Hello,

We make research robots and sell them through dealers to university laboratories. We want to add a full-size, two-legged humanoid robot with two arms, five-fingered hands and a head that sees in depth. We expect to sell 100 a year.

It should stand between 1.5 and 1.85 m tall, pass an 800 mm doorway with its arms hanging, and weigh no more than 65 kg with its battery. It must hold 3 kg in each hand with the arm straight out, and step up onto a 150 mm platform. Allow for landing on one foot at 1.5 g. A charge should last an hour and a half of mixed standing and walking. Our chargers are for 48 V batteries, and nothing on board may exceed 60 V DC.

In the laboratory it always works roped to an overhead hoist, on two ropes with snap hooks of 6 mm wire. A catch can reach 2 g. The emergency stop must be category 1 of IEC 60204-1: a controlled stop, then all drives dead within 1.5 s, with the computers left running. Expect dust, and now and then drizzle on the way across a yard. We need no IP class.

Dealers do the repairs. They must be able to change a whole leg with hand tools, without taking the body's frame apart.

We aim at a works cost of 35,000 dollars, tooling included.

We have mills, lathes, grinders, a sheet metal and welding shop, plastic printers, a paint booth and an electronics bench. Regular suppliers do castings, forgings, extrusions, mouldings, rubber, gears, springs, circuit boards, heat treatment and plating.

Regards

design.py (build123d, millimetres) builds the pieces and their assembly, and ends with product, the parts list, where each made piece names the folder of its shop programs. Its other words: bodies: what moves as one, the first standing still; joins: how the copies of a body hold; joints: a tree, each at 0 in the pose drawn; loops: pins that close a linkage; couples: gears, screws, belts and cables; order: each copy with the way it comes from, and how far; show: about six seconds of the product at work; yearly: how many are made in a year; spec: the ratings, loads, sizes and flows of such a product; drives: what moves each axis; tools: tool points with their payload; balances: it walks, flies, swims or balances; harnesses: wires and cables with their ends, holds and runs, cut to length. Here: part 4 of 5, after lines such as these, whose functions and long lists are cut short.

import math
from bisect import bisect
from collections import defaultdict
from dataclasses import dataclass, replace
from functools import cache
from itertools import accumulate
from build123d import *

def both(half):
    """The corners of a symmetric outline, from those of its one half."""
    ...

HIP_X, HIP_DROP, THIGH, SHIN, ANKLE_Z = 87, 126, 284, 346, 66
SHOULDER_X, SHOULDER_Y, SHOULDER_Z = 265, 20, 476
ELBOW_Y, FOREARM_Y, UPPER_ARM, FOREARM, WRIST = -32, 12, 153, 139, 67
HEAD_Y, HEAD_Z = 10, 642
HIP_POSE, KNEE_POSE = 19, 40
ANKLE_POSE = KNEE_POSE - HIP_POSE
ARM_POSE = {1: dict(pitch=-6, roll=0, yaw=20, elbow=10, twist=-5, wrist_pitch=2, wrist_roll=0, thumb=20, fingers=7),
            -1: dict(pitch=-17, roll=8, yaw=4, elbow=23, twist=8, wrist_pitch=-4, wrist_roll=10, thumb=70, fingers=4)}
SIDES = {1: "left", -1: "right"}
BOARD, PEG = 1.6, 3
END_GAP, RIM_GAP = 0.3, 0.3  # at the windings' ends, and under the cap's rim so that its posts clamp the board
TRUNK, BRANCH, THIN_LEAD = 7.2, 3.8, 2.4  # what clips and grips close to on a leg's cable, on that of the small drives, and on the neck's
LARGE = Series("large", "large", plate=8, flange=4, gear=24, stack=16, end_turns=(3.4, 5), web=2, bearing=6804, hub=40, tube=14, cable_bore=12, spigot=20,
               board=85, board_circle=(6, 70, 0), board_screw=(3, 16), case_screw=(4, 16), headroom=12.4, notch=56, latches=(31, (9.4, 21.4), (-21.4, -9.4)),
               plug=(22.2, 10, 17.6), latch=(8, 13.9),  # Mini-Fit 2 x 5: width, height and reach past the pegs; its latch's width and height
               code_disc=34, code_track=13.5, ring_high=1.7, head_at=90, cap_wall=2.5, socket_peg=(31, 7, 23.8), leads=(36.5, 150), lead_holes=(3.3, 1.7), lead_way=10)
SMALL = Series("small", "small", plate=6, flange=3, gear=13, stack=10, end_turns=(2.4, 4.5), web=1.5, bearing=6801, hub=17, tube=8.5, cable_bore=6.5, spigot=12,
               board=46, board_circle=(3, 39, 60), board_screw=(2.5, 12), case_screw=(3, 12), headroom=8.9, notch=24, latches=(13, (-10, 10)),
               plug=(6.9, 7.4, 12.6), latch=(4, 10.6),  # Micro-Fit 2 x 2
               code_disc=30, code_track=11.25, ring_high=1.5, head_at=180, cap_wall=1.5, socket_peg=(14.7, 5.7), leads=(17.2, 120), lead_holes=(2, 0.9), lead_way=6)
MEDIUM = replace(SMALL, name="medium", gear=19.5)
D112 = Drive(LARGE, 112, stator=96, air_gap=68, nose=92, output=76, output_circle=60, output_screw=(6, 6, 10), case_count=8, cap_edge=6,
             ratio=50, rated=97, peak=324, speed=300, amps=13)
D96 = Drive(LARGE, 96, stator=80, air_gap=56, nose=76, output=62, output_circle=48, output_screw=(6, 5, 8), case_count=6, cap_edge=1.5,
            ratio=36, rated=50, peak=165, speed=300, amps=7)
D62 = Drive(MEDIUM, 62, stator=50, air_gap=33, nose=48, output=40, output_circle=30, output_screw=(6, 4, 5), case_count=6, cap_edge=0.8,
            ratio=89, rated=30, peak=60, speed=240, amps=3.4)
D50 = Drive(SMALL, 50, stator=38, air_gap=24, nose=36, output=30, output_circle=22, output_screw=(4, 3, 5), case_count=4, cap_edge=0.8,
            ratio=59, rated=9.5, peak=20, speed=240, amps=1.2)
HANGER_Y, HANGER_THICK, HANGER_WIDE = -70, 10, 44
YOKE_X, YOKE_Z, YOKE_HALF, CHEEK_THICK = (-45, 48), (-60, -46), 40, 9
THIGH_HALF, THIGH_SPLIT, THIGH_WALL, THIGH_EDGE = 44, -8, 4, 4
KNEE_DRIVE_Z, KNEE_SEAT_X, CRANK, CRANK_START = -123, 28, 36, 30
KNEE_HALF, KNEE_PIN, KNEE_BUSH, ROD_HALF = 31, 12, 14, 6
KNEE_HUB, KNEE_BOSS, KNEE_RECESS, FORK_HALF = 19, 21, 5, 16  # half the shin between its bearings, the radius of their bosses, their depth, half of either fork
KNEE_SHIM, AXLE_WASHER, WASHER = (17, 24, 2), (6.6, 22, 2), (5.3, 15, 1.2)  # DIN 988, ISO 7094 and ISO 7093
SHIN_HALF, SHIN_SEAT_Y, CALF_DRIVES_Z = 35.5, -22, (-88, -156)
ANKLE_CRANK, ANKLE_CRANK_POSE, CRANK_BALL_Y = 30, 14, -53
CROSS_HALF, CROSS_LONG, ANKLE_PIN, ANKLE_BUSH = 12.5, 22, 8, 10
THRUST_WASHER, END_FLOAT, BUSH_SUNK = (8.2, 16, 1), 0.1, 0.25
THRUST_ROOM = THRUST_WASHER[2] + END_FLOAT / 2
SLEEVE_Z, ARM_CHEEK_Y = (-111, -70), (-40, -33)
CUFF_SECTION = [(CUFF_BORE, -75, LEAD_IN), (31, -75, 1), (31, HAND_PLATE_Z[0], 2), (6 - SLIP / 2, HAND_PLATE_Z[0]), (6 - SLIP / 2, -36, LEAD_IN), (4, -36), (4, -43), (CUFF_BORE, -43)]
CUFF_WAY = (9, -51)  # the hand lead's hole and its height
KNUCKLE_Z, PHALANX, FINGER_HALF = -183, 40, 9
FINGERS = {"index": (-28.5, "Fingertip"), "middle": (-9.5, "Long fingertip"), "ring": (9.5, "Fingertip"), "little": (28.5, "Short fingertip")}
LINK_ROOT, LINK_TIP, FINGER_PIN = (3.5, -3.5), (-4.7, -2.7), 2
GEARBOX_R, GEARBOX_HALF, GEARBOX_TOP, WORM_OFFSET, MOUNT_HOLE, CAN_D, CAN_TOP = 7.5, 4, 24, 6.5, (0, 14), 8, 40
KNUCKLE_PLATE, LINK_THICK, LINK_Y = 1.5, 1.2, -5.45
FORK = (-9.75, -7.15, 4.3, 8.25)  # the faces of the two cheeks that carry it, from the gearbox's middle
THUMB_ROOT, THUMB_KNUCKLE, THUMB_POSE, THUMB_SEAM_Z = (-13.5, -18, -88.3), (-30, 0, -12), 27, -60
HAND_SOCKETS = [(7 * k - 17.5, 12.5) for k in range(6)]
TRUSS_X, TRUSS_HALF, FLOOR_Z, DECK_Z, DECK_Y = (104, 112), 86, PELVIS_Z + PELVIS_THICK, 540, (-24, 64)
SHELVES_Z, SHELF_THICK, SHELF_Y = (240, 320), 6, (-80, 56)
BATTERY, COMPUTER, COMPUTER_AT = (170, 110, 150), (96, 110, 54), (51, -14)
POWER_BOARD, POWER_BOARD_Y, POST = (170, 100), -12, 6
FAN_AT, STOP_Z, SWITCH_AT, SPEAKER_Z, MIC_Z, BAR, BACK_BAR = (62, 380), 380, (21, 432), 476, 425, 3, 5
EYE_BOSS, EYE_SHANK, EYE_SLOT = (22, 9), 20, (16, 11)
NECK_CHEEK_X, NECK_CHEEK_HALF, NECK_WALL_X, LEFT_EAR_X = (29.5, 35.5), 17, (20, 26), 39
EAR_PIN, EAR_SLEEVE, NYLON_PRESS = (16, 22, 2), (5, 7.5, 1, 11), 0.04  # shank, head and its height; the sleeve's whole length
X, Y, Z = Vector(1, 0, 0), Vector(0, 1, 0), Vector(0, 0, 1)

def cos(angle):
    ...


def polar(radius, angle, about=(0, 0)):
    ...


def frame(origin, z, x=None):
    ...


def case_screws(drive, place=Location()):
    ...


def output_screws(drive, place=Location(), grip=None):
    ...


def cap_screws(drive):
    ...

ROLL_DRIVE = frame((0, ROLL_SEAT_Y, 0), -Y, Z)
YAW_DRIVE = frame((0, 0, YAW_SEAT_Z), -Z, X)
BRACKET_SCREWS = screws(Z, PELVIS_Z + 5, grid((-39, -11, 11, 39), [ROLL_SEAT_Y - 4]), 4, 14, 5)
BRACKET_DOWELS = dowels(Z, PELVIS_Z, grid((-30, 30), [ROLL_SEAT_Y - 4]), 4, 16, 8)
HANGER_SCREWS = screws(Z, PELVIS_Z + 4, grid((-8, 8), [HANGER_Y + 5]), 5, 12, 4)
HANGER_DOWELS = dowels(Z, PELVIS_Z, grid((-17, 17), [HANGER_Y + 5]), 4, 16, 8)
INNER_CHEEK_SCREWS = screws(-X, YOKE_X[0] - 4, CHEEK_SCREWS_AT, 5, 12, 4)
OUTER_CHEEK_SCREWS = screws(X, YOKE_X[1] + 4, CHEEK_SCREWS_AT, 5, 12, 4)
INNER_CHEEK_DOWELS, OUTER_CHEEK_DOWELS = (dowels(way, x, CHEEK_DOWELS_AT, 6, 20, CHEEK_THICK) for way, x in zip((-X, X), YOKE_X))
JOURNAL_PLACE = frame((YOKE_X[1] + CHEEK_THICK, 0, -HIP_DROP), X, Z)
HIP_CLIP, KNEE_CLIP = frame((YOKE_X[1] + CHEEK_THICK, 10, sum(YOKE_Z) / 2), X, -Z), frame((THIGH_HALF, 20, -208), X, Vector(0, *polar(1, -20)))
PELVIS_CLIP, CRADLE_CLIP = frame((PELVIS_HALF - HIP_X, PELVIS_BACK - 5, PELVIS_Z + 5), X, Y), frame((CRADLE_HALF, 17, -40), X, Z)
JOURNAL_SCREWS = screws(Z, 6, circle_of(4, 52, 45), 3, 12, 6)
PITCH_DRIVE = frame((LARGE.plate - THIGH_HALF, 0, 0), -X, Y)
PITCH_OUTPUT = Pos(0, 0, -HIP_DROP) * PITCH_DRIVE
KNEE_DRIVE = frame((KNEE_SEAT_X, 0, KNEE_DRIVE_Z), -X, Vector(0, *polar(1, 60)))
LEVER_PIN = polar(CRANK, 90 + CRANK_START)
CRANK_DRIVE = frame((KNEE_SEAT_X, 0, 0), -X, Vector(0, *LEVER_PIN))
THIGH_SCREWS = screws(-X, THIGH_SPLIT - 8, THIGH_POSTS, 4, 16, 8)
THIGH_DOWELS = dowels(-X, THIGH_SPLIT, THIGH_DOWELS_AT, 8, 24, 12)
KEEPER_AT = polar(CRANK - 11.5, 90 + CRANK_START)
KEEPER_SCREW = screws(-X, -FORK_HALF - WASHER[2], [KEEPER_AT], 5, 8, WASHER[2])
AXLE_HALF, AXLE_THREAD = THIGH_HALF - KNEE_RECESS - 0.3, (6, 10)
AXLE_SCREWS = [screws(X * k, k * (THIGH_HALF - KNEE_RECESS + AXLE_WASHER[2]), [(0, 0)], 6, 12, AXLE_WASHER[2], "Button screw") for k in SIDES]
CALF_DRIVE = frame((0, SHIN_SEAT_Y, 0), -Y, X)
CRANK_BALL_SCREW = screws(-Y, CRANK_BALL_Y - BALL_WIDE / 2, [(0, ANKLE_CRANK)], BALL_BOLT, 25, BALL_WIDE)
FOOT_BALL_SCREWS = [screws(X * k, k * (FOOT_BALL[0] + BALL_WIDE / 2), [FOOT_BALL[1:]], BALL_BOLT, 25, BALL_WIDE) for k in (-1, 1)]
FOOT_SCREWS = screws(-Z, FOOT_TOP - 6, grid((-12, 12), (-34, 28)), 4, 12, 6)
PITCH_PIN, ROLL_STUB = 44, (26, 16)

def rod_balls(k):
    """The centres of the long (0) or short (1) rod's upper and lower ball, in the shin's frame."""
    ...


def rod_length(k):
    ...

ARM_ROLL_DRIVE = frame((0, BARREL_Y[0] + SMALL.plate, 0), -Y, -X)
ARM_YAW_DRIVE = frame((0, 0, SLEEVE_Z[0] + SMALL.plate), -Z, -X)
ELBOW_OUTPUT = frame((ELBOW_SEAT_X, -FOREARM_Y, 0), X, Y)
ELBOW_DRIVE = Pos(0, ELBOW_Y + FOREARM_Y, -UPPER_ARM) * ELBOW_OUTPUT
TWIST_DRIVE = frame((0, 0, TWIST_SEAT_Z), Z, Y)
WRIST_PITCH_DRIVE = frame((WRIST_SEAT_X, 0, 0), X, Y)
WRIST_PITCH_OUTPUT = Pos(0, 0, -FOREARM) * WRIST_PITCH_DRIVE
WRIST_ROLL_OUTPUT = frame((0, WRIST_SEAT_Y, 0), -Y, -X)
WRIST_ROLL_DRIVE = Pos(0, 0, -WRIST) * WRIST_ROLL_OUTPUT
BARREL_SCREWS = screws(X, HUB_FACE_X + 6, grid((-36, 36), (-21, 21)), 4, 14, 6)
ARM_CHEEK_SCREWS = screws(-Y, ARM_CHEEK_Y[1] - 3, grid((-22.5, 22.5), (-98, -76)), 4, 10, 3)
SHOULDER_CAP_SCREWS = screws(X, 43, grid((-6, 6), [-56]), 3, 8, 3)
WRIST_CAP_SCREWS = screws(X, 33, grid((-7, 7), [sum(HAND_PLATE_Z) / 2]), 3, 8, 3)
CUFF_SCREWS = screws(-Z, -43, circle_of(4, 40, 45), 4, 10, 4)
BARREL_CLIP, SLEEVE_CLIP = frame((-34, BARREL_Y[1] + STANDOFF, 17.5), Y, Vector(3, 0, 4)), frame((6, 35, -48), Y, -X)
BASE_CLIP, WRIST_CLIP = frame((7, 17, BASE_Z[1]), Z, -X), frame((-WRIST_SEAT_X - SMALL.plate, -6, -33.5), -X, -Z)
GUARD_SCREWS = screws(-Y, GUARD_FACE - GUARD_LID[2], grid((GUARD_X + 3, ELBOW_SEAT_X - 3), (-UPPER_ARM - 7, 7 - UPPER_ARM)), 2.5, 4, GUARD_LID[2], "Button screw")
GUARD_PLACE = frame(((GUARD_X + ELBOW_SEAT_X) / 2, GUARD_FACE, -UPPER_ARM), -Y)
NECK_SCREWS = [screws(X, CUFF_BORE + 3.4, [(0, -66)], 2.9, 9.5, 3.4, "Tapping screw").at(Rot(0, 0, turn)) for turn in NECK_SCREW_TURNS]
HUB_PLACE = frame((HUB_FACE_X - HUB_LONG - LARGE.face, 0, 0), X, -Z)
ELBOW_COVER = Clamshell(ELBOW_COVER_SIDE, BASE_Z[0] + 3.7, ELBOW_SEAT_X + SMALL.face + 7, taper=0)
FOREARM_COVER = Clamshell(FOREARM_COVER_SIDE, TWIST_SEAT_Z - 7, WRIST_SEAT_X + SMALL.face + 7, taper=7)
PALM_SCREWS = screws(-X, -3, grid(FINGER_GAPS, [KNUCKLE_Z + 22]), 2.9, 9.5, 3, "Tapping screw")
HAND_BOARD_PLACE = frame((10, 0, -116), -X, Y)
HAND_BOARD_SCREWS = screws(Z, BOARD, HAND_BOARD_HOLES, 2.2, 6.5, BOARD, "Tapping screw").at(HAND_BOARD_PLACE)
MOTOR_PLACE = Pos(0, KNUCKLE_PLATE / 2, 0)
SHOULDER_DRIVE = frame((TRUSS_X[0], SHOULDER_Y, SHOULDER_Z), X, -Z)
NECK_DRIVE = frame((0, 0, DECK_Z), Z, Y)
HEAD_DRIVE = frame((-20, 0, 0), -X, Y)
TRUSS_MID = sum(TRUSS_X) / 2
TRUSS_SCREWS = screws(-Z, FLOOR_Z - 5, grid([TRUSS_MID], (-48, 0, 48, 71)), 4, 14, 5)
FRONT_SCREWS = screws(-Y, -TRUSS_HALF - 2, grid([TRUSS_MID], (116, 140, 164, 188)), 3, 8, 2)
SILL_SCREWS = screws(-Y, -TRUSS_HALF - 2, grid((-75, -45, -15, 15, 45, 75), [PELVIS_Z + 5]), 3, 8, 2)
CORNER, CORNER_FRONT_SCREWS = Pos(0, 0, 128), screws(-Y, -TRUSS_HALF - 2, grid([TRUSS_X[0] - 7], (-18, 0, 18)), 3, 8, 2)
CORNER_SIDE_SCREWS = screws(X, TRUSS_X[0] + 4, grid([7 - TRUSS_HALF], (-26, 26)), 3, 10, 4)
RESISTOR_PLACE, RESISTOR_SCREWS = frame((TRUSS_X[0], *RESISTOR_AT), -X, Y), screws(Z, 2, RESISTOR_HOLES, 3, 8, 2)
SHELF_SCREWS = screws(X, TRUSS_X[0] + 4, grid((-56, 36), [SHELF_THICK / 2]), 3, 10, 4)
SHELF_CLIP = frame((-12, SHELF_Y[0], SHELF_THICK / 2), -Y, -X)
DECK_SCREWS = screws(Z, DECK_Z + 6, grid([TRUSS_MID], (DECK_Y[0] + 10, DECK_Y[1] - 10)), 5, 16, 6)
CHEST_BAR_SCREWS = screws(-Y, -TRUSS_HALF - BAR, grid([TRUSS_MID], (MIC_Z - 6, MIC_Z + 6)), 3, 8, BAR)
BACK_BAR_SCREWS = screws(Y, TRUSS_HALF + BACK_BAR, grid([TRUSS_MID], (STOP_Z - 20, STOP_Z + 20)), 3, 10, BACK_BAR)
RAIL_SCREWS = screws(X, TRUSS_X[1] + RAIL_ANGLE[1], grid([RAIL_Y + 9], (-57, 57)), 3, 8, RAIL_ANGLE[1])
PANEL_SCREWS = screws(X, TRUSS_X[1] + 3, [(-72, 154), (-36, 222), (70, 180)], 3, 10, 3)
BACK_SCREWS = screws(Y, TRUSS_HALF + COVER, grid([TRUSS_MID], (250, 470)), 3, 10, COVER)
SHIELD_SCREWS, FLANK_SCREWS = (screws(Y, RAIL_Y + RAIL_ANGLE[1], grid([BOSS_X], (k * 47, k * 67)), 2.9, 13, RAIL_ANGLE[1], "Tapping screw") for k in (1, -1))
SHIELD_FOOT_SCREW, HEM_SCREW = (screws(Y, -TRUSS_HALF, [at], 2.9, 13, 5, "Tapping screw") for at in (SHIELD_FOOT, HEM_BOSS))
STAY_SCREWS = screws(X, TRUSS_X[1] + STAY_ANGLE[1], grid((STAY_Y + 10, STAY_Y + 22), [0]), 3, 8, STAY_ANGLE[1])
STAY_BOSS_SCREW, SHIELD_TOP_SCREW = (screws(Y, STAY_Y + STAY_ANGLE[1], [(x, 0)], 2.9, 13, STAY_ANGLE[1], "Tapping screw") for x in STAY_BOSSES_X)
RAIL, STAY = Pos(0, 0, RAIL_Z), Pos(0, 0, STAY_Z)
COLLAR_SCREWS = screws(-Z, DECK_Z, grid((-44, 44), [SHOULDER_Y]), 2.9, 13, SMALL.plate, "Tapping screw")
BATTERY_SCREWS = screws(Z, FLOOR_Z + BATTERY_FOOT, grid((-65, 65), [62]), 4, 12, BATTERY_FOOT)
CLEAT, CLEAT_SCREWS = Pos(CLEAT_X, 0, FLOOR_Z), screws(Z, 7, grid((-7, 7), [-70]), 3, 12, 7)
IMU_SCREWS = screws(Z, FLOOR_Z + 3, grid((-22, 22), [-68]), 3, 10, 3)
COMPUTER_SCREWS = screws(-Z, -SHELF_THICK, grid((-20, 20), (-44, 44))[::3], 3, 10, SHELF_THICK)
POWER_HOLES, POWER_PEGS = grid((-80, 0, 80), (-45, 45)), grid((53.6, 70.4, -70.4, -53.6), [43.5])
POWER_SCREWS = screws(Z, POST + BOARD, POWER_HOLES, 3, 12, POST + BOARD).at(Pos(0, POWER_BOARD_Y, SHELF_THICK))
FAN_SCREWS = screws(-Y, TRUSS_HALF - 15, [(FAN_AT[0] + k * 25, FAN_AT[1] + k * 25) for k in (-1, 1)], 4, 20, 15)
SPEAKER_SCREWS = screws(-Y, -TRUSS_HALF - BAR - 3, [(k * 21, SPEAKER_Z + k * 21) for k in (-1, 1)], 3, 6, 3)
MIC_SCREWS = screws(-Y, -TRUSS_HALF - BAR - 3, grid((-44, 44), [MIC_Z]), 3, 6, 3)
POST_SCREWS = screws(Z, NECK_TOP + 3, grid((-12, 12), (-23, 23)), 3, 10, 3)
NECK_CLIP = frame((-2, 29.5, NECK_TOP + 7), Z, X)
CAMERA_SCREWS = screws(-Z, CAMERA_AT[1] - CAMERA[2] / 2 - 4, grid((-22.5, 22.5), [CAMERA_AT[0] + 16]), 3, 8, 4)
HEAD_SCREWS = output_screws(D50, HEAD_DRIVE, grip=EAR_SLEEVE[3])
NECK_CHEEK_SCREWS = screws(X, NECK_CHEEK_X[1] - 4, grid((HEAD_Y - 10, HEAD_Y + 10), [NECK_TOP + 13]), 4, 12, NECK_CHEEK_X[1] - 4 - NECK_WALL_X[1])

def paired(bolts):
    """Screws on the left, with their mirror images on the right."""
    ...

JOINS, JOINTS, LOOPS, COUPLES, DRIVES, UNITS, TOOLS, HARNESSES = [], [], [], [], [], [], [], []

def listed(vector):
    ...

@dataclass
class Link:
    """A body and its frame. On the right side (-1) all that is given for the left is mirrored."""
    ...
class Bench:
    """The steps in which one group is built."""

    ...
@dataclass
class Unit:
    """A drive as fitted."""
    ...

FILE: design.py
def fit_drive(bench, drive, joint, carrier, driven, place, driven_place=None, travel=100, rating=None, bush=None):
    """Builds a drive and screws it to its carrier. driven_place: where it lies in the driven link's frame, if that differs."""
    s, size, joint = drive.series, drive.outside, carrier.named(joint)
    case = Link(carrier.body, carrier.place(place, "y"))
    output = Link(driven.body, driven.place(driven_place or place, "y"))
    spinning = case.hinge(f"{joint} rotor", f"{joint} rotor", (0, 0, 0), Z)
    group = Bench(f"{joint} drive")
    shell = group.fit(case, f"Drive housing {size}")
    coils = group.fit(case, f"Stator {size}", Z, 50, glue=shell)
    shaft = spinning.put(f"Rotor shaft {s.name}")
    group.bearing(s.bearing, Pos(0, 0, 1 - s.back), Z, (case, shell), (spinning, shaft))
    armature = Bench(f"{joint} armature")
    armature.step(case, [shaft])
    magnets = armature.fit(spinning, f"Rotor {size}", Z, 40, glue=shaft)
    group.take(case, armature, Z, 60)
    gears = [link.put(f"Reducer {part} {size}") for link, part in ((case, "case"), (spinning, "input"), (output, "output"))]
    group.step(case, gears, Z, 40)
    JOINS.append([shaft, gears[1], "press"])
    deeper = Pos(0, 0, (SMALL.gear - s.gear) * (s is MEDIUM))
    group.fit(spinning, f"Motor encoder ring {s.electrics}", -Z, 15, deeper, glue=shaft)
    tube = group.fit(output, f"Centre tube {s.name}", -Z, 70, press=gears[2])
    group.fit(output, f"Output encoder ring {s.electrics}", -Z, 15, deeper, glue=tube)
    driver = Bench(f"{joint} driver")
    board = driver.fit(case, f"Driver board {s.electrics}", at=frame((0, 0, -s.posts), -Z))
    driver.fit(case, f"Encoder riser {s.electrics}", Z, 10, frame((*polar(s.code_track, s.head_at), -s.posts), Z, Vector(polar(1, s.head_at + 90))), solder=board)
    group.take(case, driver, -Z, 15)
    boot = group.fit(case, f"Socket boot {s.electrics}", X, 25, deeper, glue=shell)  # boot and cap's rim are bedded in sealant
    cap = group.fit(case, f"Drive cap {size}", -Z, 30)
    group.screw(case, cap_screws(drive))
    grip = bush and group.grip(case, bush, frame((0, 0, -s.length), -Z), cap)
    if not bush and drive is not D112:
        group.fit(case, f"Blanking plug {s.electrics}", -Z, 10, frame((0, 0, -s.length), -Z), press=cap)
    bench.take(case, group, -Z, travel)
    bench.screw(case, case_screws(drive))
    axis = next(j["axis"] for j in JOINTS if j["name"] == joint)
    outward = next(j["on"] for j in JOINTS if j["name"] == joint) == carrier.body
    sense = round(Vector(axis).dot(Vector(case.way(Z)))) * (1 if outward else -1)
    COUPLES.append({"follows": f"{joint} rotor", "drive": joint, "ratio": drive.ratio * sense, "between": [gears[1], gears[2]], "unit": True})
    DRIVES.append({"joint": joint, "by": [coils, magnets], "rated": drive.rated, "peak": drive.peak, "speed": drive.speed, **(rating or {})})
    UNITS.append(Unit(joint, case, drive, coils, board, cap, boot, grip))
    return UNITS[-1]


def terminate(bench, unit, link, toward):
    """Ends a bus in the free socket of its last drive, the one that lies more toward one way."""
    s, side = unit.drive.series, math.copysign(1, Vector(unit.link.way(Y)).dot(Vector(link.way(toward))))
    bench.fit(unit.link, "Terminator", X, 12, Pos(s.socket_peg[0], side * s.socket_y, -s.posts - BOARD), press=unit.boot)

def build_shin(shin, foot, cross):
    """Shin, calf drives, ankle and foot."""
    bench = Bench(shin.named("lower leg"))
    bone = bench.fit(shin, "Shin", symmetric=None)
    units, cranks = [], []
    for k, name in enumerate(("upper calf", "lower calf")):
        crank = shin.hinge(name, f"{name} crank", (0, 0, CALF_DRIVES_Z[k]), Y * (1 - 2 * k), pose=ANKLE_CRANK_POSE - 90)
        axis, other = ("ankle pitch", "ankle roll")[::1 - 2 * k]
        # Both cranks turn 1.2 degrees for one of pitch and 0.8 for one of roll. With the toes fully down, less roll is left.
        turn = (1.2, 0.8)[k]
        rating = {"joint": shin.named(axis), "with": shin.named(other), "rated": 2 * D62.rated * turn, "peak": 2 * D62.peak * turn, "speed": D62.speed / turn}
        units.append(fit_drive(bench, D62, name, shin, crank, Pos(0, 0, CALF_DRIVES_Z[k]) * CALF_DRIVE, CALF_DRIVE, rating=rating))
        bench.blank(crank, D62, CALF_DRIVE, 7, bench.fit(crank, "Ankle crank", -Y))
        bench.screw(crank, output_screws(D62, CALF_DRIVE))
        cranks.append(crank)
    terminate(bench, units[1], shin, -Z)
    shoe = Bench(shin.named("foot"))
    plate = shoe.fit(foot, "Foot")
    yoke = shoe.fit(foot, "Ankle yoke", Z)
    shoe.screw(foot, FOOT_SCREWS)
    for piece in ("Toe pad", "Heel pad"):
        shoe.fit(foot, piece, -Z, at=Pos(0, 0, -ANKLE_Z), glue=plate)
    for k in (1, -1):  # steel backs bonded to the forks, linings toward the cross
        shoe.fit(foot, "Thrust washer", Z, at=frame((0, k * (CROSS_LONG + THRUST_ROOM), 0), -Y * k), glue=yoke)
        bench.fit(shin, "Thrust washer", -Z, at=frame((k * (CROSS_HALF + THRUST_ROOM), 0, -SHIN), -X * k), glue=bone)
    block = shoe.fit(cross, "Ankle cross", Z)
    for k in (1, -1):
        shoe.fit(cross, "Ankle roll pin", Y * k, 45, frame((0, k * (CROSS_LONG - ROLL_STUB[1]), 0), -Y * k), press=block)
        shoe.fit(foot, "Ankle bush", Y * k, at=frame((0, k * (CROSS_LONG + THRUST_ROOM + BUSH_SUNK), 0), Y * k), press=yoke)
    bench.take(shin, shoe, -Z, 60)
    bench.fit(cross, "Ankle pitch pin", X, 60, frame((PITCH_PIN / 2, 0, 0), X), press=block)
    for k in (1, -1):  # after the pin, whose press land would shave their lining
        bench.fit(shin, "Ankle bush", X * k, at=frame((k * (CROSS_HALF + THRUST_ROOM + BUSH_SUNK), 0, -SHIN), X * k), press=bone)
    for k, (crank, name) in enumerate(zip(cranks, ("long", "short"))):
        upper, lower = (Vector(shin.point(*ball)) for ball in rod_balls(k))
        along = (upper - lower).normalized()
        rod = Link(shin.named(f"{name} rod"), Location())
        JOINTS.append({"name": rod.body, "type": "ball", "on": crank.body, "moves": rod.body, "at": listed(upper), "axis": listed(along)})
        LOOPS.append({"between": [rod.body, foot.body], "type": "ball", "at": listed(lower), "axis": foot.way(X)})
        group = Bench(rod.body)
        group.fit(rod, f"{name.capitalize()} push rod", at=frame((upper + lower + along * rod_length(k)) / 2, along, along.cross(Y)))
        for link, centre, way, bolt, eye, nut in ((crank, upper, along, Vector(shin.way(Y)), "Rod end", "Jam nut"), (foot, lower, -along, X, "Left-hand rod end", "Left-hand jam nut")):
            end = Bench(f"{rod.body} {eye.lower()}")
            end.step(rod, [rod.put(eye, frame(centre, way, way.cross(bolt))), Link(link.body, Location()).put(f"{eye} ball", frame(centre, bolt))])
            end.fit(rod, nut, -way, at=frame((upper + lower + way * rod_length(k)) / 2, way, way.cross(bolt)))
            group.take(rod, end, way, 30)
        bench.take(shin, group, X * (2 * k - 1), 60)
        bench.screw(crank, CRANK_BALL_SCREW)
        bench.screw(foot, FOOT_BALL_SCREWS[k])
    return bench, bone, units


def build_leg(side):
    hip = Link("torso", TORSO.frame * Pos(side * HIP_X, 0, 0), side)
    cradle = hip.hinge("hip roll", "cradle", (0, 0, 0), -Y, (-20, 35))
    yoke = cradle.hinge("hip yaw", "yoke", (0, 0, 0), Z, (-35, 35))
    thigh = yoke.hinge("hip pitch", "thigh", (0, 0, -HIP_DROP), -X, (-25, 100), HIP_POSE)
    shin = thigh.hinge("knee", "shin", (0, 0, -THIGH), X, (0, 120), KNEE_POSE)
    cross = shin.hinge("ankle pitch", "cross", (0, 0, -SHIN), -X, (-30, 45), ANKLE_POSE)
    foot = cross.hinge("ankle roll", "foot", (0, 0, 0), Y, (-20, 20))
    crank = thigh.hinge("knee crank", "knee crank", (0, 0, KNEE_DRIVE_Z), X, pose=KNEE_POSE)
    rod = crank.hinge("knee rod", "knee rod", (0, *LEVER_PIN), -X, pose=KNEE_POSE)
    LOOPS.append({"between": [rod.body, shin.body], "at": shin.point(0, *LEVER_PIN), "axis": [1, 0, 0]})

    lower, bone, calf = build_shin(shin, foot, cross)
    linkage = Bench(rod.body)
    bar = linkage.fit(rod, "Knee rod")
    for z in (0, -THIGH - KNEE_DRIVE_Z):
        linkage.fit(rod, "Knee bush", X * side, at=frame((-ROD_HALF, 0, z), X), press=bar)
    lower.take(thigh, linkage, Z, 40)
    lower.fit(shin, "Lever pin", X, 60, frame((FORK_HALF, *LEVER_PIN), X), press=bone)

    leg = Bench(thigh.body)
    outer = leg.fit(thigh, "Outer thigh", symmetric=None)
    leg.dowel(thigh, outer, THIGH_DOWELS)
    knee = fit_drive(leg, D112, "knee crank", thigh, crank, KNEE_DRIVE, CRANK_DRIVE, rating={"joint": thigh.named("knee")})
    fork = leg.fit(crank, "Knee crank", -X, 60, symmetric=None)
    leg.screw(crank, output_screws(D112, CRANK_DRIVE), deep=30)
    leg.take(thigh, lower, [Z * -30, X * -120])
    leg.fit(crank, "Crank pin", -X, 50, frame((-FORK_HALF, *LEVER_PIN), -X), press=fork)
    leg.fit(crank, "Washer", -X, at=frame((-FORK_HALF, *KEEPER_AT), -X))
    leg.screw(crank, KEEPER_SCREW)
    half = Bench(thigh.named("inner thigh"))
    inner = half.fit(thigh, "Inner thigh", symmetric=None)
    pitch = fit_drive(half, D96, "hip pitch", thigh, yoke, PITCH_DRIVE, PITCH_OUTPUT)
    leg.take(thigh, half, -X)
    leg.screw(thigh, THIGH_SCREWS)
    leg.fit(shin, "Knee axle", X, 90, frame((AXLE_HALF, 0, 0), X))
    for k in (1, -1):  # the axle slides in, and its two screws clamp inner rings, shims and shin
        leg.fit(shin, "Knee shim", X * k, 40, frame((k * KNEE_HUB, 0, 0), X * k))
        leg.bearing(5903, frame((k * (KNEE_HUB + KNEE_SHIM[2]), 0, -THIGH), X * k), X * k, (thigh, outer if k > 0 else inner), (replace(thigh, body=shin.body), None))
        leg.fit(shin, "Axle washer", X * k, at=frame((k * (THIGH_HALF - KNEE_RECESS), 0, 0), X * k))
    leg.screw(shin, *AXLE_SCREWS)
    journal = yoke.put("Hip journal", JOURNAL_PLACE)
    leg.bearing(6805, frame((THIGH_HALF, 0, 0), -X), X, (thigh, outer), (replace(thigh, body=yoke.body), journal))

    bench = Bench(hip.named("leg"))
    bench.dowel(hip, bench.fit(hip, "Roll bracket"), BRACKET_DOWELS)
    roll = fit_drive(bench, D112, "hip roll", hip, cradle, ROLL_DRIVE)
    seat_copy = bench.fit(cradle, "Hip cradle", -Y)
    bench.screw(cradle, output_screws(D112, ROLL_DRIVE, grip=10))
    bench.blank(cradle, D112, ROLL_DRIVE, 10, seat_copy)
    yaw = fit_drive(bench, D96, "hip yaw", cradle, yoke, YAW_DRIVE)
    hanger, pin = hip.put("Hip hanger"), cradle.put("Roll pin", frame((0, HANGER_Y, 0), -Y))
    support = Bench(hip.named("hanger"))
    support.step(hip, [hanger])
    support.dowel(hip, hanger, HANGER_DOWELS)
    support.bearing(6901, frame((0, HANGER_Y, 0), Y), -Y, (hip, hanger), (cradle, pin))
    support.step(hip, [pin], -Y)
    bench.take(hip, support, -Y, 30)
    JOINS.append([pin, seat_copy, "press"])
    top = Bench(yoke.body)
    top.dowel(yoke, top.fit(yoke, "Yoke top", symmetric="y"), INNER_CHEEK_DOWELS, OUTER_CHEEK_DOWELS)
    bench.take(yoke, top, -Z, 30)
    bench.screw(yoke, output_screws(D96, YAW_DRIVE))
    bench.blank(yoke, D96, PITCH_OUTPUT, CHEEK_THICK, bench.fit(yoke, "Inner cheek", -X, symmetric="y"))
    bench.screw(yoke, INNER_CHEEK_SCREWS)
    bench.take(thigh, leg, X, 130)
    bench.screw(yoke, output_screws(D96, PITCH_OUTPUT))
    bench.fit(yoke, "Outer cheek", X, 70, symmetric="y")
    bench.screw(yoke, OUTER_CHEEK_SCREWS)
    bench.step(yoke, [journal], X, 70)
    bench.screw(yoke, JOURNAL_SCREWS.at(JOURNAL_PLACE))
    clips = {name: bench.clip(*where) for name, *where in (("cradle", cradle, CRADLE_CLIP, TRUNK), ("yoke", yoke, HIP_CLIP, TRUNK), ("thigh", thigh, KNEE_CLIP, BRANCH))}
    return bench, dict(hip=hip, yoke=yoke, thigh=thigh, shin=shin, roll=roll, yaw=yaw, pitch=pitch, knee=knee, calf=calf, clips=clips)


def gear_motor(bench, joint, case, hub, way=None):
    """case and hub: the two links, each in the frame of its part of the motor."""
    copies = [case.put("Finger motor"), hub.put("Finger motor shaft")]
    bench.step(case, copies, way, 60)
    DRIVES.append({"joint": joint, "by": copies, "rated": 0.5, "peak": 1, "speed": 120})
    return copies


def fit_axle(bench, hub, shaft):
    return bench.fit(hub, "Finger axle", Y, at=frame((0, 0, 0), Y), press=shaft)


def pin_motor(bench, case, motor, way=Y):
    bench.fit(case, "Finger pin", way, 20, frame((MOUNT_HOLE[0], FORK[0], MOUNT_HOLE[1]), Y), press=motor)


def shifted(link, place):
    return Link(link.body, link.frame * place)


def finger_linkage(curl):
    """The angles of a fingertip and its crossed link when the knuckle has turned by curl."""
    bearing = lambda a, b: math.degrees(math.atan2(b[1] - a[1], b[0] - a[0]))
    knuckle, straight = polar(PHALANX, -90 - curl), (LINK_TIP[0], LINK_TIP[1] - PHALANX)
    arm, link, span = math.hypot(*LINK_TIP), math.dist(LINK_ROOT, straight), math.dist(LINK_ROOT, knuckle)
    way = bearing(knuckle, LINK_ROOT) + math.degrees(math.acos((arm ** 2 + span ** 2 - link ** 2) / (2 * arm * span)))
    return bearing((0, 0), LINK_TIP) % 360 - way - curl, bearing(LINK_ROOT, straight) - bearing(LINK_ROOT, polar(arm, way, knuckle))


def build_hand(hand):
    bench, motors = Bench(hand.body), {}
    shade = lambda piece: piece if hand.side > 0 else f"Dark {piece.lower()}"
    shell = bench.fit(hand, "Palm", symmetric=None)
    root = Link(hand.body, hand.place(Pos(*THUMB_ROOT), "y"))
    base = root.hinge(hand.named("thumb swing"), hand.named("thumb base"), (0, 0, 0), Z * hand.side, (0, 70), ARM_POSE[hand.side]["thumb"])
    thumb = base.hinge(hand.named("thumb"), hand.named("thumb"), THUMB_KNUCKLE, Y, (0, 35), THUMB_POSE)
    digit, case, hub = Bench(thumb.body), shifted(thumb, Rot(180, 0, 0)), shifted(base, Pos(*THUMB_KNUCKLE))
    digit.fit(thumb, shade("Thumb"))
    motor, shaft = gear_motor(digit, thumb.body, case, hub, -Z)
    pin_motor(digit, case, motor)
    motors["thumb"] = (motor, case)
    digit.fit(base, shade("Thumb base"), Z)
    fit_axle(digit, hub, shaft)
    case, hub = shifted(root, frame((0, 0, 0), Y * hand.side, -X)), shifted(base, Rot(90, 0, 0))
    motor, shaft = gear_motor(digit, hand.named("thumb swing"), case, hub, Z)
    fit_axle(digit, hub, shaft)
    motors["swing"] = (motor, case)
    bench.take(hand, digit, -Y, 70)
    pin_motor(bench, case, motor, -Y * hand.side)
    for name, (y, tip_piece) in FINGERS.items():
        root, joint = Link(hand.body, hand.place(Pos(0, y, KNUCKLE_Z), "y")), hand.named(name)
        curl = ARM_POSE[hand.side]["fingers"]
        tip_angle, link_angle = finger_linkage(curl)
        phalanx = root.hinge(joint, joint, (0, 0, 0), Y, (0, 75), curl)
        tip = phalanx.hinge(f"{joint} tip", f"{joint} tip", (0, 0, -PHALANX), Y, pose=tip_angle)
        link = root.hinge(f"{joint} link", f"{joint} link", (LINK_ROOT[0], LINK_Y, LINK_ROOT[1]), Y, pose=link_angle)
        LOOPS.append({"between": [link.body, tip.body], "at": tip.point(LINK_TIP[0], LINK_Y, LINK_TIP[1]), "axis": tip.way(Y)})
        digit, case, hub = Bench(joint), shifted(root, MOTOR_PLACE), shifted(phalanx, MOTOR_PLACE)
        motor, shaft = gear_motor(digit, joint, case, hub)
        plate = digit.fit(case, "Knuckle plate", -Y, at=frame((0, -GEARBOX_HALF, 0), -Y))
        pin_motor(digit, case, motor)
        digit.fit(case, "Link pin", -Y, at=frame((LINK_ROOT[0], -GEARBOX_HALF, LINK_ROOT[1]), -Y), press=plate)
        digit.fit(link, "Crossed link", -Y, at=frame((-LINK_ROOT[0], LINK_THICK / 2, -LINK_ROOT[1]), -Y))
        bone = phalanx.put(shade("Phalanx"))
        digit.step(link, [bone], Vector(LINK_TIP[0] - LINK_ROOT[0], 0, -PHALANX).normalized(), 60)
        fit_axle(digit, hub, shaft)
        end = digit.fit(tip, shade(tip_piece), -Z)
        digit.fit(phalanx, "Knuckle pin", Y, at=frame((0, -FINGER_HALF, -PHALANX), Y), press=bone)
        digit.fit(tip, "Tip pin", -Y, at=frame((LINK_TIP[0], LINK_Y - 0.7, LINK_TIP[1]), Y), press=end)
        bench.take(hand, digit, X, 40)
        motors[name] = (motor, case)
    back = Bench(hand.named("hand back"))
    back.fit(hand, shade("Hand back"), symmetric="y")
    board = back.fit(hand, "Hand board", -X, at=HAND_BOARD_PLACE)
    back.screw(hand, HAND_BOARD_SCREWS)
    bench.take(hand, back, X, 40)
    bench.screw(hand, PALM_SCREWS)
    TOOLS.append({"on": shell, "at": hand.point(-25, 0, -150), "payload_kg": 3})
    return bench, board, motors


def build_arm(side):
    pose, chest = ARM_POSE[side], Link("torso", TORSO.frame * Pos(side * SHOULDER_X, SHOULDER_Y, SHOULDER_Z), side)
    shoulder = chest.hinge("shoulder pitch", "shoulder", (0, 0, 0), -X, (-60, 170), pose["pitch"])
    upper = shoulder.hinge("shoulder roll", "upper arm", (0, 0, 0), -Y, (-10, 120), pose["roll"])
    elbow = upper.hinge("arm yaw", "elbow", (0, 0, 0), Z, (-90, 90), pose["yaw"])
    base = elbow.hinge("elbow", "forearm base", (0, ELBOW_Y, -UPPER_ARM), -X, (0, 125), pose["elbow"])
    base = replace(base, frame=base.frame * Pos(0, FOREARM_Y, 0))
    forearm = base.hinge("forearm twist", "forearm", (0, 0, 0), Z, (-90, 90), pose["twist"])
    wrist = forearm.hinge("wrist pitch", "wrist", (0, 0, -FOREARM), -X, (-40, 40), pose["wrist_pitch"])
    hand = wrist.hinge("wrist roll", "hand", (0, 0, -WRIST), -Y, (-40, 40), pose["wrist_roll"])
    units, holds = {}, {}

    end = Bench(wrist.body)
    end.fit(wrist, "Wrist block", symmetric=None)
    units["wrist pitch"] = fit_drive(end, D50, "wrist pitch", wrist, forearm, WRIST_PITCH_DRIVE, WRIST_PITCH_OUTPUT, bush="Small cable grip")
    units["wrist roll"] = fit_drive(end, D50, "wrist roll", wrist, hand, WRIST_ROLL_DRIVE, WRIST_ROLL_OUTPUT)
    holds["wrist"] = end.clip(wrist, WRIST_CLIP, BRANCH)
    end.fit(hand, "Hand bracket", -Y, 70)
    end.screw(hand, output_screws(D50, WRIST_ROLL_OUTPUT))
    cuff = end.fit(hand, "Cuff", -Z, symmetric="y")
    end.screw(hand, CUFF_SCREWS)
    holds["cuff"] = end.grip(hand, "Cuff grommet", frame((-CUFF_SECTION[1][0], 0, CUFF_WAY[1]), -X), cuff)

    lower = Bench(forearm.body)
    bone = lower.fit(forearm, "Forearm", symmetric="y")
    units["twist"] = fit_drive(lower, D50, "forearm twist", forearm, base, TWIST_DRIVE, travel=120, bush="Small cable grip")
    plate = lower.fit(base, "Forearm base", Z, symmetric=None)
    lower.screw(base, output_screws(D50, TWIST_DRIVE))
    holds["base"] = lower.clip(base, BASE_CLIP, BRANCH)
    lower.take(wrist, end, [X * -3, Z * -80])
    lower.screw(forearm, output_screws(D50, WRIST_PITCH_OUTPUT))
    holds["forearm"] = lower.grip(forearm, "Small cable grip", WRIST_PITCH_OUTPUT * Pos(0, 0, SMALL.face + 7), bone)

    middle = Bench(upper.body)
    middle.fit(upper, "Arm sleeve", symmetric=None)
    units["yaw"] = fit_drive(middle, D62, "arm yaw", upper, elbow, ARM_YAW_DRIVE, bush="Small cable grip")
    holds["sleeve"] = middle.clip(upper, SLEEVE_CLIP, BRANCH)
    bracket = middle.fit(elbow, "Elbow bracket", -Z, symmetric=None)
    middle.screw(elbow, output_screws(D62, ARM_YAW_DRIVE))
    holds["bracket"] = middle.grip(elbow, "Small cable grip", frame((0, 0, SLEEVE_Z[0] - 8), -Z), bracket)
    units["elbow"] = fit_drive(middle, D62, "elbow", elbow, base, ELBOW_DRIVE, ELBOW_OUTPUT, bush="Small cable grip")
    middle.fit(elbow, "Guard lid", -Y, at=GUARD_PLACE)
    middle.screw(elbow, GUARD_SCREWS)
    middle.take(base, lower, [X * 3, Z * -80])
    middle.screw(base, output_screws(D62, ELBOW_OUTPUT))
    holds["plate"] = middle.grip(base, "Small cable grip", ELBOW_OUTPUT * Pos(0, 0, SMALL.face + 7), plate)

    bench = Bench(chest.named("arm"))
    bench.fit(shoulder, "Shoulder barrel", symmetric="z")
    units["roll"] = fit_drive(bench, D62, "shoulder roll", shoulder, upper, ARM_ROLL_DRIVE)
    grip, board, motors = build_hand(hand)
    return bench, dict(chest=chest, shoulder=shoulder, upper=upper, elbow=elbow, base=base, forearm=forearm, wrist=wrist, hand=hand, units=units,
                       middle=middle, grip=grip, board=board, motors=motors, holds=holds)


def cover_arm(bench, arm):
    for piece, link, bolts in (("Shoulder cap", arm["upper"], SHOULDER_CAP_SCREWS), ("Wrist cap", arm["hand"], WRIST_CAP_SCREWS)):
        bench.fit(link, piece, X, 110, symmetric="y")
        bench.screw(link, bolts)


def close_clamshells(bench, arm):
    for name, link, cover in (("elbow", arm["base"], ELBOW_COVER), ("forearm", arm["forearm"], FOREARM_COVER)):
        bench.fit(link, f"Outer {name} cover", X, 60, symmetric="y")
        bench.fit(link, f"Inner {name} cover", -X, 55, symmetric="y")
        bench.screw(link, cover.bolts, deep=45)


def build_head():
    axis = Link("torso", TORSO.frame * Pos(0, SHOULDER_Y, 0))
    neck = axis.hinge("neck yaw", "neck", (0, 0, 0), Z, (-60, 60))
    head = neck.hinge("neck pitch", "head", (0, HEAD_Y, HEAD_Z), X, (-25, 25))
    bench = Bench("deck")
    deck = bench.fit(TORSO, "Deck")
    yaw = fit_drive(bench, D50, "neck yaw", axis, neck, NECK_DRIVE, bush="Grommet")
    bench.fit(TORSO, "Collar", Z, 50)
    bench.screw(TORSO, COLLAR_SCREWS)
    bench.fit(neck, "Neck post", Z, 60)
    bench.screw(neck, output_screws(D50, NECK_DRIVE))
    bracket = bench.fit(neck, "Neck bracket", Z)
    bench.screw(neck, POST_SCREWS)
    clip = bench.clip(neck, NECK_CLIP, THIN_LEAD)
    pitch = fit_drive(bench, D50, "neck pitch", neck, head, Pos(0, HEAD_Y, HEAD_Z) * HEAD_DRIVE, HEAD_DRIVE)
    terminate(bench, pitch, axis, Z)
    upright, pin = bench.fit(neck, "Neck cheek", X), head.put("Ear pin", frame((0, 0, 0), X))
    bench.screw(neck, NECK_CHEEK_SCREWS)
    bench.bearing(6801, frame((NECK_CHEEK_X[1], HEAD_Y, HEAD_Z), -X), X, (neck, upright), (replace(neck, body=head.body), pin))
    skull = Bench("head")
    loop = skull.fit(head, "Head")
    for place in HEAD_SCREWS.places:
        skull.fit(head, "Ear sleeve", -X, 40, place * Pos(0, 0, -EAR_SLEEVE[2]), press=loop)
    camera = skull.fit(head, "Depth camera", -Y, 50)
    skull.screw(head, CAMERA_SCREWS)
    for side in SIDES:
        skull.fit(replace(head, side=side), "Head rim", X, 80, symmetric=None, glue=loop)
    bench.take(head, skull, [X * -3, Z * 10, Vector(0, -10, 70)])
    bench.screw(head, HEAD_SCREWS, deep=20)
    bench.step(head, [pin], X)
    JOINS.append([pin, loop, "press"])
    return bench, dict(axis=axis, neck=neck, head=head, yaw=yaw, pitch=pitch, camera=camera, loop=loop, deck=deck, bracket=bracket, clip=clip)


def build_robot():
    bench, halves = Bench("robot"), [replace(TORSO, side=side) for side in SIDES]
    fitted = {"pelvis": bench.fit(TORSO, "Pelvis plate")}
    legs, arms = {}, {}
    for half in halves:
        group, leg = build_leg(half.side)
        legs[half.side] = leg | {"bench": group}
        bench.fit(half, "Battery cleat", Z, at=CLEAT)
        bench.screw(half, CLEAT_SCREWS.at(CLEAT))
    fitted["Inertial unit"] = bench.fit(TORSO, "Inertial unit", Z)
    bench.screw(TORSO, IMU_SCREWS)
    for half in halves:
        group, arm = build_arm(half.side)
        arms[half.side] = arm | {"bench": group}
        truss = Bench(half.named("truss"))
        fitted["truss", half.side] = truss.fit(half, "Side truss", symmetric=None)
        arm["units"]["pitch"] = fit_drive(truss, D96, "shoulder pitch", half, arm["shoulder"], SHOULDER_DRIVE, HUB_PLACE, bush="Cable grip")
        arms[half.side]["hub"] = truss.fit(arm["shoulder"], "Shoulder hub", X, at=HUB_PLACE, symmetric="y")
        truss.screw(arm["shoulder"], output_screws(D96, HUB_PLACE))
        truss.fit(half, "Corner bar", -X, at=CORNER, symmetric="z")
        truss.screw(half, CORNER_SIDE_SCREWS.at(CORNER))
        if half.side > 0:
            fitted["Brake resistor"] = truss.fit(half, "Brake resistor", -X, at=RESISTOR_PLACE)
            truss.screw(half, RESISTOR_SCREWS.at(RESISTOR_PLACE))
        bench.take(half, truss, Z, 30)
        bench.screw(half, TRUSS_SCREWS)
    fitted["Front truss"] = bench.fit(TORSO, "Front truss", -Y)
    bench.screw(TORSO, paired(FRONT_SCREWS), paired(CORNER_FRONT_SCREWS.at(CORNER)), SILL_SCREWS)
    for leg in legs.values():  # a leg's six screws all lie beside the truss, so it comes off a finished robot
        bench.take(TORSO, leg["bench"], -Z, 40)
        bench.screw(leg["hip"], BRACKET_SCREWS, HANGER_SCREWS)
        leg["clips"]["pelvis"] = bench.clip(leg["hip"], PELVIS_CLIP, TRUNK)

    lower, upper = Bench("computers"), Bench("power")
    fitted["lower shelf"] = lower.fit(TORSO, "Shelf", at=Pos(0, 0, SHELVES_Z[0]))
    for side, piece in zip(SIDES, ("Motion computer", "Vision computer")):
        place = Pos(side * COMPUTER_AT[0], COMPUTER_AT[1], SHELVES_Z[0] + SHELF_THICK)
        fitted[piece] = lower.fit(TORSO, piece, Z, at=place)
        lower.screw(TORSO, COMPUTER_SCREWS.at(place))
    fitted["upper shelf"] = upper.fit(TORSO, "Shelf", at=Pos(0, 0, SHELVES_Z[1]))
    fitted["clip"] = upper.clip(TORSO, Pos(0, 0, SHELVES_Z[1]) * SHELF_CLIP, THIN_LEAD)
    upper.step(TORSO, [TORSO.put("Spacer", Pos(x, y + POWER_BOARD_Y, SHELVES_Z[1] + SHELF_THICK)) for x, y in POWER_HOLES], Z)
    fitted["Power board"] = upper.fit(TORSO, "Power board", Z, at=Pos(0, POWER_BOARD_Y, SHELVES_Z[1] + SHELF_THICK + POST))
    upper.screw(TORSO, POWER_SCREWS.at(Pos(0, 0, SHELVES_Z[1])))
    for group, z in zip((lower, upper), SHELVES_Z):
        bench.take(TORSO, group, Y, 180)
        for half in halves:
            bench.screw(half, SHELF_SCREWS.at(Pos(0, 0, z)))

    group, head = build_head()
    bench.take(TORSO, group, Z, 60)
    bench.screw(TORSO, paired(DECK_SCREWS))
    bench.step(TORSO, [half.put("Lifting eye", Pos(TRUSS_MID, SHOULDER_Y, DECK_Z + 12 + EYE_BOSS[1])) for half in halves], Z)

    front, rear = Bench("chest bar"), Bench("back bar")
    front.fit(TORSO, "Chest bar")
    fitted["Speaker"] = front.fit(TORSO, "Speaker", -Y, at=frame((0, -TRUSS_HALF - BAR, SPEAKER_Z), -Y))
    fitted["Microphone array"] = front.fit(TORSO, "Microphone array", -Y)
    front.screw(TORSO, SPEAKER_SCREWS, MIC_SCREWS)
    rear.fit(TORSO, "Back bar")
    for piece, (x, z) in zip(("Stop button", "Main switch", "Charging socket"), ((0, STOP_Z), *both([SWITCH_AT]))):
        fitted[piece] = rear.fit(TORSO, piece, Y, 40, frame((x, TRUSS_HALF + BACK_BAR, z), Y))
        rear.fit(TORSO, "Panel nut", -Y, 40, frame((x, TRUSS_HALF, z), -Y))
    for half in halves:
        fitted["fan", half.side] = rear.fit(half, "Fan", -Y, at=frame((FAN_AT[0], TRUSS_HALF, FAN_AT[1]), -Y))
        rear.screw(half, FAN_SCREWS)
    for group, way, bolts in ((front, -Y, CHEST_BAR_SCREWS), (rear, Y, BACK_BAR_SCREWS)):
        bench.take(TORSO, group, way, 50)
        bench.screw(TORSO, paired(bolts))

    for arm in arms.values():
        bench.take(arm["shoulder"], arm["bench"], X, 30)
        for way in (-Y, Y):
            bench.screw(arm["shoulder"], replace(BARREL_SCREWS, places=[place for place in BARREL_SCREWS.places if place.position.dot(way) > 0]), beside=way * 70)
        bench.fit(arm["shoulder"], "Standoff", Y, 20, BARREL_CLIP)
        arm["holds"]["barrel"] = bench.clip(arm["shoulder"], BARREL_CLIP, BRANCH)
        bench.fit(arm["upper"], "Arm cheek", -Y)
        bench.screw(arm["upper"], output_screws(D62, ARM_ROLL_DRIVE))
        bench.take(arm["upper"], arm["middle"], X, 120)
        bench.screw(arm["upper"], ARM_CHEEK_SCREWS)
        bench.take(arm["hand"], arm["grip"], -Z, 25)
        fitted["last"] = bench.screw(arm["hand"], *NECK_SCREWS)

    for half in halves:
        close_clamshells(bench, arms[half.side])
        bench.fit(half, "Cover rail", X, at=RAIL, symmetric="z")
        bench.screw(half, RAIL_SCREWS.at(RAIL))
        bench.fit(half, "Flank stay", -Y, 60, STAY, "z")
        bench.screw(half, STAY_SCREWS.at(STAY))
        bench.fit(half, "Flank", -Y, 160, symmetric=None)
        bench.screw(half, FLANK_SCREWS.at(RAIL), STAY_BOSS_SCREW.at(STAY), HEM_SCREW)
    chest = Bench("chest")
    shield = chest.fit(TORSO, "Chest shield")
    chest.fit(TORSO, "Chest bib", Vector(0, -1, 1).normalized(), glue=shield)
    bench.take(TORSO, chest, -Y, 160)
    bench.screw(TORSO, paired(SHIELD_SCREWS.at(RAIL)), paired(SHIELD_FOOT_SCREW), paired(SHIELD_TOP_SCREW.at(STAY)))
    fitted["Battery"] = bench.fit(TORSO, "Battery", Y, 220)
    fitted["battery screw"] = bench.screw(TORSO, BATTERY_SCREWS)
    bench.fit(TORSO, "Back cover", Y, 150)
    bench.screw(TORSO, paired(BACK_SCREWS), deep=25)
    for half in halves:
        bench.fit(half, "Waist panel", [X * 25, Y * 250], symmetric=None)
        bench.screw(half, PANEL_SCREWS, deep=45)
        cover_arm(bench, arms[half.side])
    return bench.steps, fitted, legs, arms, head


TORSO = Link("torso", Pos(0, 0, ANKLE_Z + SHIN * cos(ANKLE_POSE) + THIGH * cos(HIP_POSE) + HIP_DROP))
ORDER, FITTED, LEGS, ARMS, HEAD = build_robot()


# ======== Wiring. In a route, a number is the free length to the next hold or plug.

# The sockets' nets, pin by pin. On a large drive, +48V feeds the large drives; +48V_AUX only passes through, on its way to the small ones.
LARGE_SOCKET = ("+48V", "GND", "CANH", "CANL", "+48V_AUX", "+48V", "+48V", "GND", "GND", "GND")
SMALL_SOCKET, ARM_OUTLET = LARGE_SOCKET[:4], (*LARGE_SOCKET[:5], "GND")
BUS_SOCKET, SIGNAL_SOCKET = [f"CAN{line}{k}" for k in range(1, 6) for line in "HL"], (*(f"SEEN{k}" for k in range(1, 6)), "HALT", "SEEN_COMMON")
LEG_FUSE, SHOULDER_FUSE, AUX_FUSE, NECK_FUSE, BRAKE_FUSE = 30, 10, 7.5, 3, 5
CONTACT_AMPS = {"large": 13, "small": 8.5}  # Mini-Fit Plus HCS on AWG16, Micro-Fit 3.0 on AWG18
COLOURS = ("red", "black", "yellow", "green")
OVER_CAP = 56
USB = (("+5V", "red", 0.6), ("D-", "white", 0.02), ("D+", "green", 0.02), ("GND", "black", 0.6))


def harness(name, a, b, route, holds=None, cover=None, after=None, **cores):
    run = ["a", *route, "b"]
    HARNESSES.append({"name": name.capitalize(), "after": after or FITTED["last"], "ends": {"a": a, "b": b}, "holds": holds or {},
                      "runs": [{"via": run, "cover": cover} if cover else run], **cores})

def wires(nets, gauges, amps, colours=COLOURS):
    return [[net, f"a.{k}", f"b.{k}", f"AWG{gauge} {colour} silicone", load] for k, (net, gauge, load, colour) in enumerate(zip(nets, gauges, amps, colours), 1)]


def pair(plus, gauge, amps, minus="GND"):
    return wires((plus, minus), (gauge, gauge), (amps, amps))


def finger_socket(k):
    return f"MB{k}", f"MA{k}", "GND", f"ANGLE{k}", "+3V3"


def can_pair(high, low, pin):
    """120 ohms, AWG28 in PTFE, on a pin and the next."""
    cores = [[net, str(k), str(k), colour, 0.05] for k, (net, colour) in enumerate(zip((high, low), COLOURS[2:]), pin)]
    return {"kind": "2x0.08 twisted pair robot cable", "d": 1.4, "from": "a", "to": "b", "cores": cores}


def core(net, a, b, gauge, amps):
    colour = "black" if net == "GND" else "orange" if "AUX" in net else "red"
    return [net, f"a.{a}", f"b.{b}", f"AWG{gauge} {colour} PTFE flex", amps]


def bus_cores(kind, limb=None):
    """Every wire bears the fuse before it. limb: the number of the limb's chain, if it starts from the power board."""
    net = lambda name: f"{name}{'_' * (name == '+48V')}{limb}>{name}" if limb and name != "GND" else name
    straight = lambda pins, gauge, amps: [core(net(LARGE_SOCKET[pin - 1]), pin, pin, gauge, amps) for pin in pins]
    power = {"leg": straight((1, 6, 7, 2, 8, 9), 16, LEG_FUSE / 3) + straight((5, 10), 18, AUX_FUSE),
             "arm": straight((1, 2), 16, SHOULDER_FUSE) + straight([5], 18, AUX_FUSE) + [core("GND", 6, 10, 18, AUX_FUSE)],
             "large to small": [core("+48V_AUX>+48V", 5, 1, 18, AUX_FUSE), core("GND", 10, 2, 18, AUX_FUSE)],
             "small": straight((1, 2), 18, AUX_FUSE),
             "neck": straight((1, 2), 24, NECK_FUSE)}[kind]
    return {"wires": power, "cables": [can_pair(net("CANH"), net("CANL"), 3)]}


def bus(name, kind, a, b, route, holds=None, cover="sleeve", limb=None, after=None):
    """One hop of a limb's daisy chain: its pairs for 48 V, and a twisted CAN pair. holds: of these it takes those that its route names."""
    harness(name, a, b, route, {key: hold for key, hold in (holds or {}).items() if key in route}, cover, after, **bus_cores(kind, limb))


def led(link, *points):
    return [link.point(*point) for point in points]


def port(link, copy, by, at, out, row=X):
    return {"on": copy, "by": by, "at": link.point(*at), "out": link.way(out), "row": link.way(row)}


def socket(unit, link, toward, threaded=False):
    """The one of a drive's two like sockets that lies more toward one way."""
    first = Vector(unit.link.way(Y)).dot(Vector(link.way(toward))) > 0
    end = {"board": unit.board, "ref": "J1" if first else "J2", "keyed": "either socket will do", "amps": CONTACT_AMPS[unit.drive.series.electrics]}
    return end | ({"fitted_in_place": True} if threaded else {})


def over_cap(unit, link, toward):
    """The way from one of a small drive's sockets, close over its cap, to the grip in the middle."""
    s, side = unit.drive.series, math.copysign(1, Vector(unit.link.way(Y)).dot(Vector(link.way(toward))))
    return led(unit.link, (37, side * 5.5, -s.length), (28, side * 4.5, -s.length - 5.5), (8, side, -s.length - 6.5))


def outlet(number, **rating):
    return {"board": FITTED["Power board"], "ref": f"J{number}", "keyed": "numbered label", **rating}


def taped(copy, *at, after="last"):
    return {"tape": {"by": "tape", "on": FITTED[copy], "at": TORSO.point(*at), "along": [0, 0, 1], "after": FITTED[after]}}


def tied(link, copy, *at):
    return {"tie": copy, "at": link.point(*at), "along": [0, 0, 1]}


def wire_stator(unit):
    s, case = unit.drive.series, unit.link
    coils = port(case, unit.stator, "lead", (*polar(*s.leads), END_GAP - s.bulkhead), -Z, Vector(polar(1, s.leads[1] + 90))) | {"pitch": s.lead_holes[0]}
    gauge, amps = 16 if s is LARGE else 22, unit.drive.amps
    harness(f"{unit.joint} phases", coils, {"board": unit.board, "ref": "J3", "out": case.way(Z)}, [round(s.posts - s.bulkhead, 1)], after=f"@{unit.joint} driver",
            wires=wires("UVW", [gauge] * 3, [amps] * 3))


def wire_leg(leg):
    hip, yoke, thigh, shin, (upper, lower) = (leg[key] for key in ("hip", "yoke", "thigh", "shin", "calf"))
    half, name, limb = replace(TORSO, side=hip.side), hip.named, 1 if hip.side > 0 else 2
    holds, ties = leg["clips"], {hold: tied(half, FITTED["truss", hip.side], TRUSS_X[0] - 5, 76, z) for hold, z in (("upper", 262), ("lower", 150))}
    bus(name("leg feed"), "leg", outlet(1 + limb, amps=CONTACT_AMPS["large"]), socket(leg["roll"], hip, -X),
        [118, *led(half, (68, 80, 325), (90, 80, 290)), "upper", 113, "lower", 138, *led(half, (96, 88, 118), (80, 128, 88))], ties, limb=limb)
    bus(name("hip roll loop"), "leg", socket(leg["roll"], hip, X), socket(leg["yaw"], hip, Y),
        [132, *led(hip, (17, 135, 80), (34, 113, 105), (50, 90, 88)), "pelvis", 172, *led(hip, (66, 92, 30), (76, 80, -12), (64, 50, -32)),
         "cradle", 100, *led(hip, (61, -2, -22), (70, 2, 0), (66, 13, 20))], holds)
    bus(name("hip loop"), "leg", socket(leg["yaw"], hip, -Y), socket(leg["pitch"], thigh, Z),
        [185, *led(hip, (76, -20, 18), (82, -46, -14), (66, -32, -56)), "yoke", 205, *led(yoke, (58, 60, -66), (42, 100, -100), (28, 86, -142))], holds)
    bus(name("thigh link"), "leg", socket(leg["pitch"], thigh, -Z), socket(leg["knee"], thigh, Y), [140, *led(thigh, (36, 74, -15), (64, 74, -30), (86, 52, -62))])
    bus(name("knee loop"), "large to small", socket(leg["knee"], thigh, -Y), socket(upper, shin, Z),
        [200, *led(thigh, (84, 20, -58), (64, 36, -66), (52, 60, -100), (50, 60, -150), (48, 36, -184)), "thigh", 175, *led(thigh, (56, 14, -262)),
         *led(shin, (60, 14, -30), (52, 25, -74))], holds)
    bus(name("calf link"), "small", socket(upper, shin, -Z), socket(lower, shin, Z), [80, *led(shin, (42, 25, -102), (44, 25, -122), (42, 25, -142))])


def wire_arm(arm):
    shoulder, upper, elbow, base, forearm, wrist, hand, units = (arm[key] for key in ("shoulder", "upper", "elbow", "base", "forearm", "wrist", "hand", "units"))
    half, name, limb = replace(TORSO, side=hand.side), hand.named, 3 if hand.side > 0 else 4
    holds = arm["holds"] | {joint: unit.grip for joint, unit in units.items() if unit.grip}
    bus(name("arm feed"), "arm", outlet(1 + limb, amps=CONTACT_AMPS["large"]), socket(units["pitch"], half, -Y), [78], limb=limb)
    bus(name("shoulder shaft"), "large to small", socket(units["pitch"], half, Y), socket(units["roll"], shoulder, -Z) | {"after": FITTED["last"]},
        [125, *led(half, (38, 34, 412), (20, 31, 410), (10, 26, 430), (11, 21, 462)), "pitch", 218, *led(half, (70, 20, 476), (115, 20, 476)), *led(shoulder, (-100, 10, -3), (-55, 20, -6))],
        holds, after=arm["hub"])
    bus(name("shoulder loop"), "small", socket(units["roll"], shoulder, Z), socket(units["yaw"], upper, Y),
        [54, *led(shoulder, (-41, 21, 11), (-44, 23, 21), (-41, 30, 27)), "barrel", 86, shoulder.point(-6, 37, -3),
         "sleeve", 82, *led(upper, (-7, 37, -63), (-25, 28, -65), (-41, 16, -62))], holds)
    bus(name("upper arm shaft"), "small", socket(units["yaw"], upper, -Y), socket(units["elbow"], elbow, Z, True),
        [OVER_CAP, *over_cap(units["yaw"], upper, -Y), "yaw", 64.5, "bracket", 52, *led(elbow, (-1, 3, -126), (-6, 11, -132), (-12, 9, -144))], holds)
    bus(name("elbow shaft"), "small", socket(units["elbow"], elbow, -Z), socket(units["twist"], forearm, -X, True),
        [OVER_CAP, *over_cap(units["elbow"], elbow, -Z), "elbow", 64.5, "plate", 114, *led(base, (55, -5, -3), (54, 16, -18), (44, 29, -30), (20, 32, -35), (5, 30, -36)),
         "base", 76, *led(base, (0, 2, -40), (0, 0, -60)), "twist", OVER_CAP, *over_cap(units["twist"], forearm, -X)[::-1]], holds)
    bus(name("wrist shaft"), "small", socket(units["twist"], forearm, X), socket(units["wrist pitch"], wrist, Z, True),
        [98, *led(forearm, (16, 40, -98), (34, 32, -108), (45, 14, -124), (43, 2, -137)), "forearm", 58, "wrist pitch", OVER_CAP, *over_cap(units["wrist pitch"], wrist, Z)[::-1]], holds)
    bus(name("wrist link"), "small", socket(units["wrist pitch"], wrist, -Z), socket(units["wrist roll"], wrist, -Z),
        [95, *led(wrist, (-22, 39, -11), (-31, 42, -32), (-42, 36, -56), (-39, 25, -70))])
    bus(name("hand lead"), "small", socket(units["wrist roll"], wrist, Z, True) | {"after": FITTED["last"]}, {"board": arm["board"], "ref": "J1", "amps": CONTACT_AMPS["small"]},
        [58, *led(wrist, (-40, 21, -56), (-38, 13, -44)), "wrist", 135, *led(hand, (-38, -24, 16), (-54, -20, -12), (-54, -6, -44)), "cuff", 72,
         *led(hand, (-8, 0, -51), (4, 0, -62), (5, 0, -85))],
        {key: holds[key] | {"after": FITTED["last"]} for key in ("wrist", "cuff")}, after=arm["board"])
    for k, (finger, (motor, link)) in enumerate(sorted(arm["motors"].items(), key=lambda item: ("index", "middle", "thumb", "swing", "ring", "little").index(item[0]))):
        number, y = k if hand.side > 0 else 5 - k, HAND_SOCKETS[k][0]
        if finger == "thumb":
            route = [170, *led(link, (-3, 0, 45), (7, 0, 40), (8.8, 0, 24), (9, 0, 8), (15, 0, 0)), *led(hand, (-30, -8, -106), (-22, -1, -108), (-10, -2, -114))]
        elif finger == "swing":
            route = [80, *led(hand, (-7, 26, -92), (-7, 23, -103), (-4, 10, -106), (-12, 4, -115))]
        else:
            route = [72, *led(hand, (-6, FINGERS[finger][0], -133), (-5, FINGERS[finger][0], -115), (-12, y, -113))]
        harness(name(f"{finger} motor lead"), port(link, motor, "lead", (-WORM_OFFSET, 0, CAN_TOP), Z), {"board": arm["board"], "ref": f"J{number + 2}", "keyed": "numbered label"}, [*route, hand.point(-8, y, -127)],
                after=f"@{name('little')}", cover="twisted",
                wires=[[net, f"a.{pin}", f"b.{pin}", f"AWG32 {colour} PTFE flex", 0.2 if pin < 3 else 0.01]
                       for pin, (net, colour) in enumerate(zip(finger_socket(number), ("red", "blue", "black", "white", "orange")), 1)])
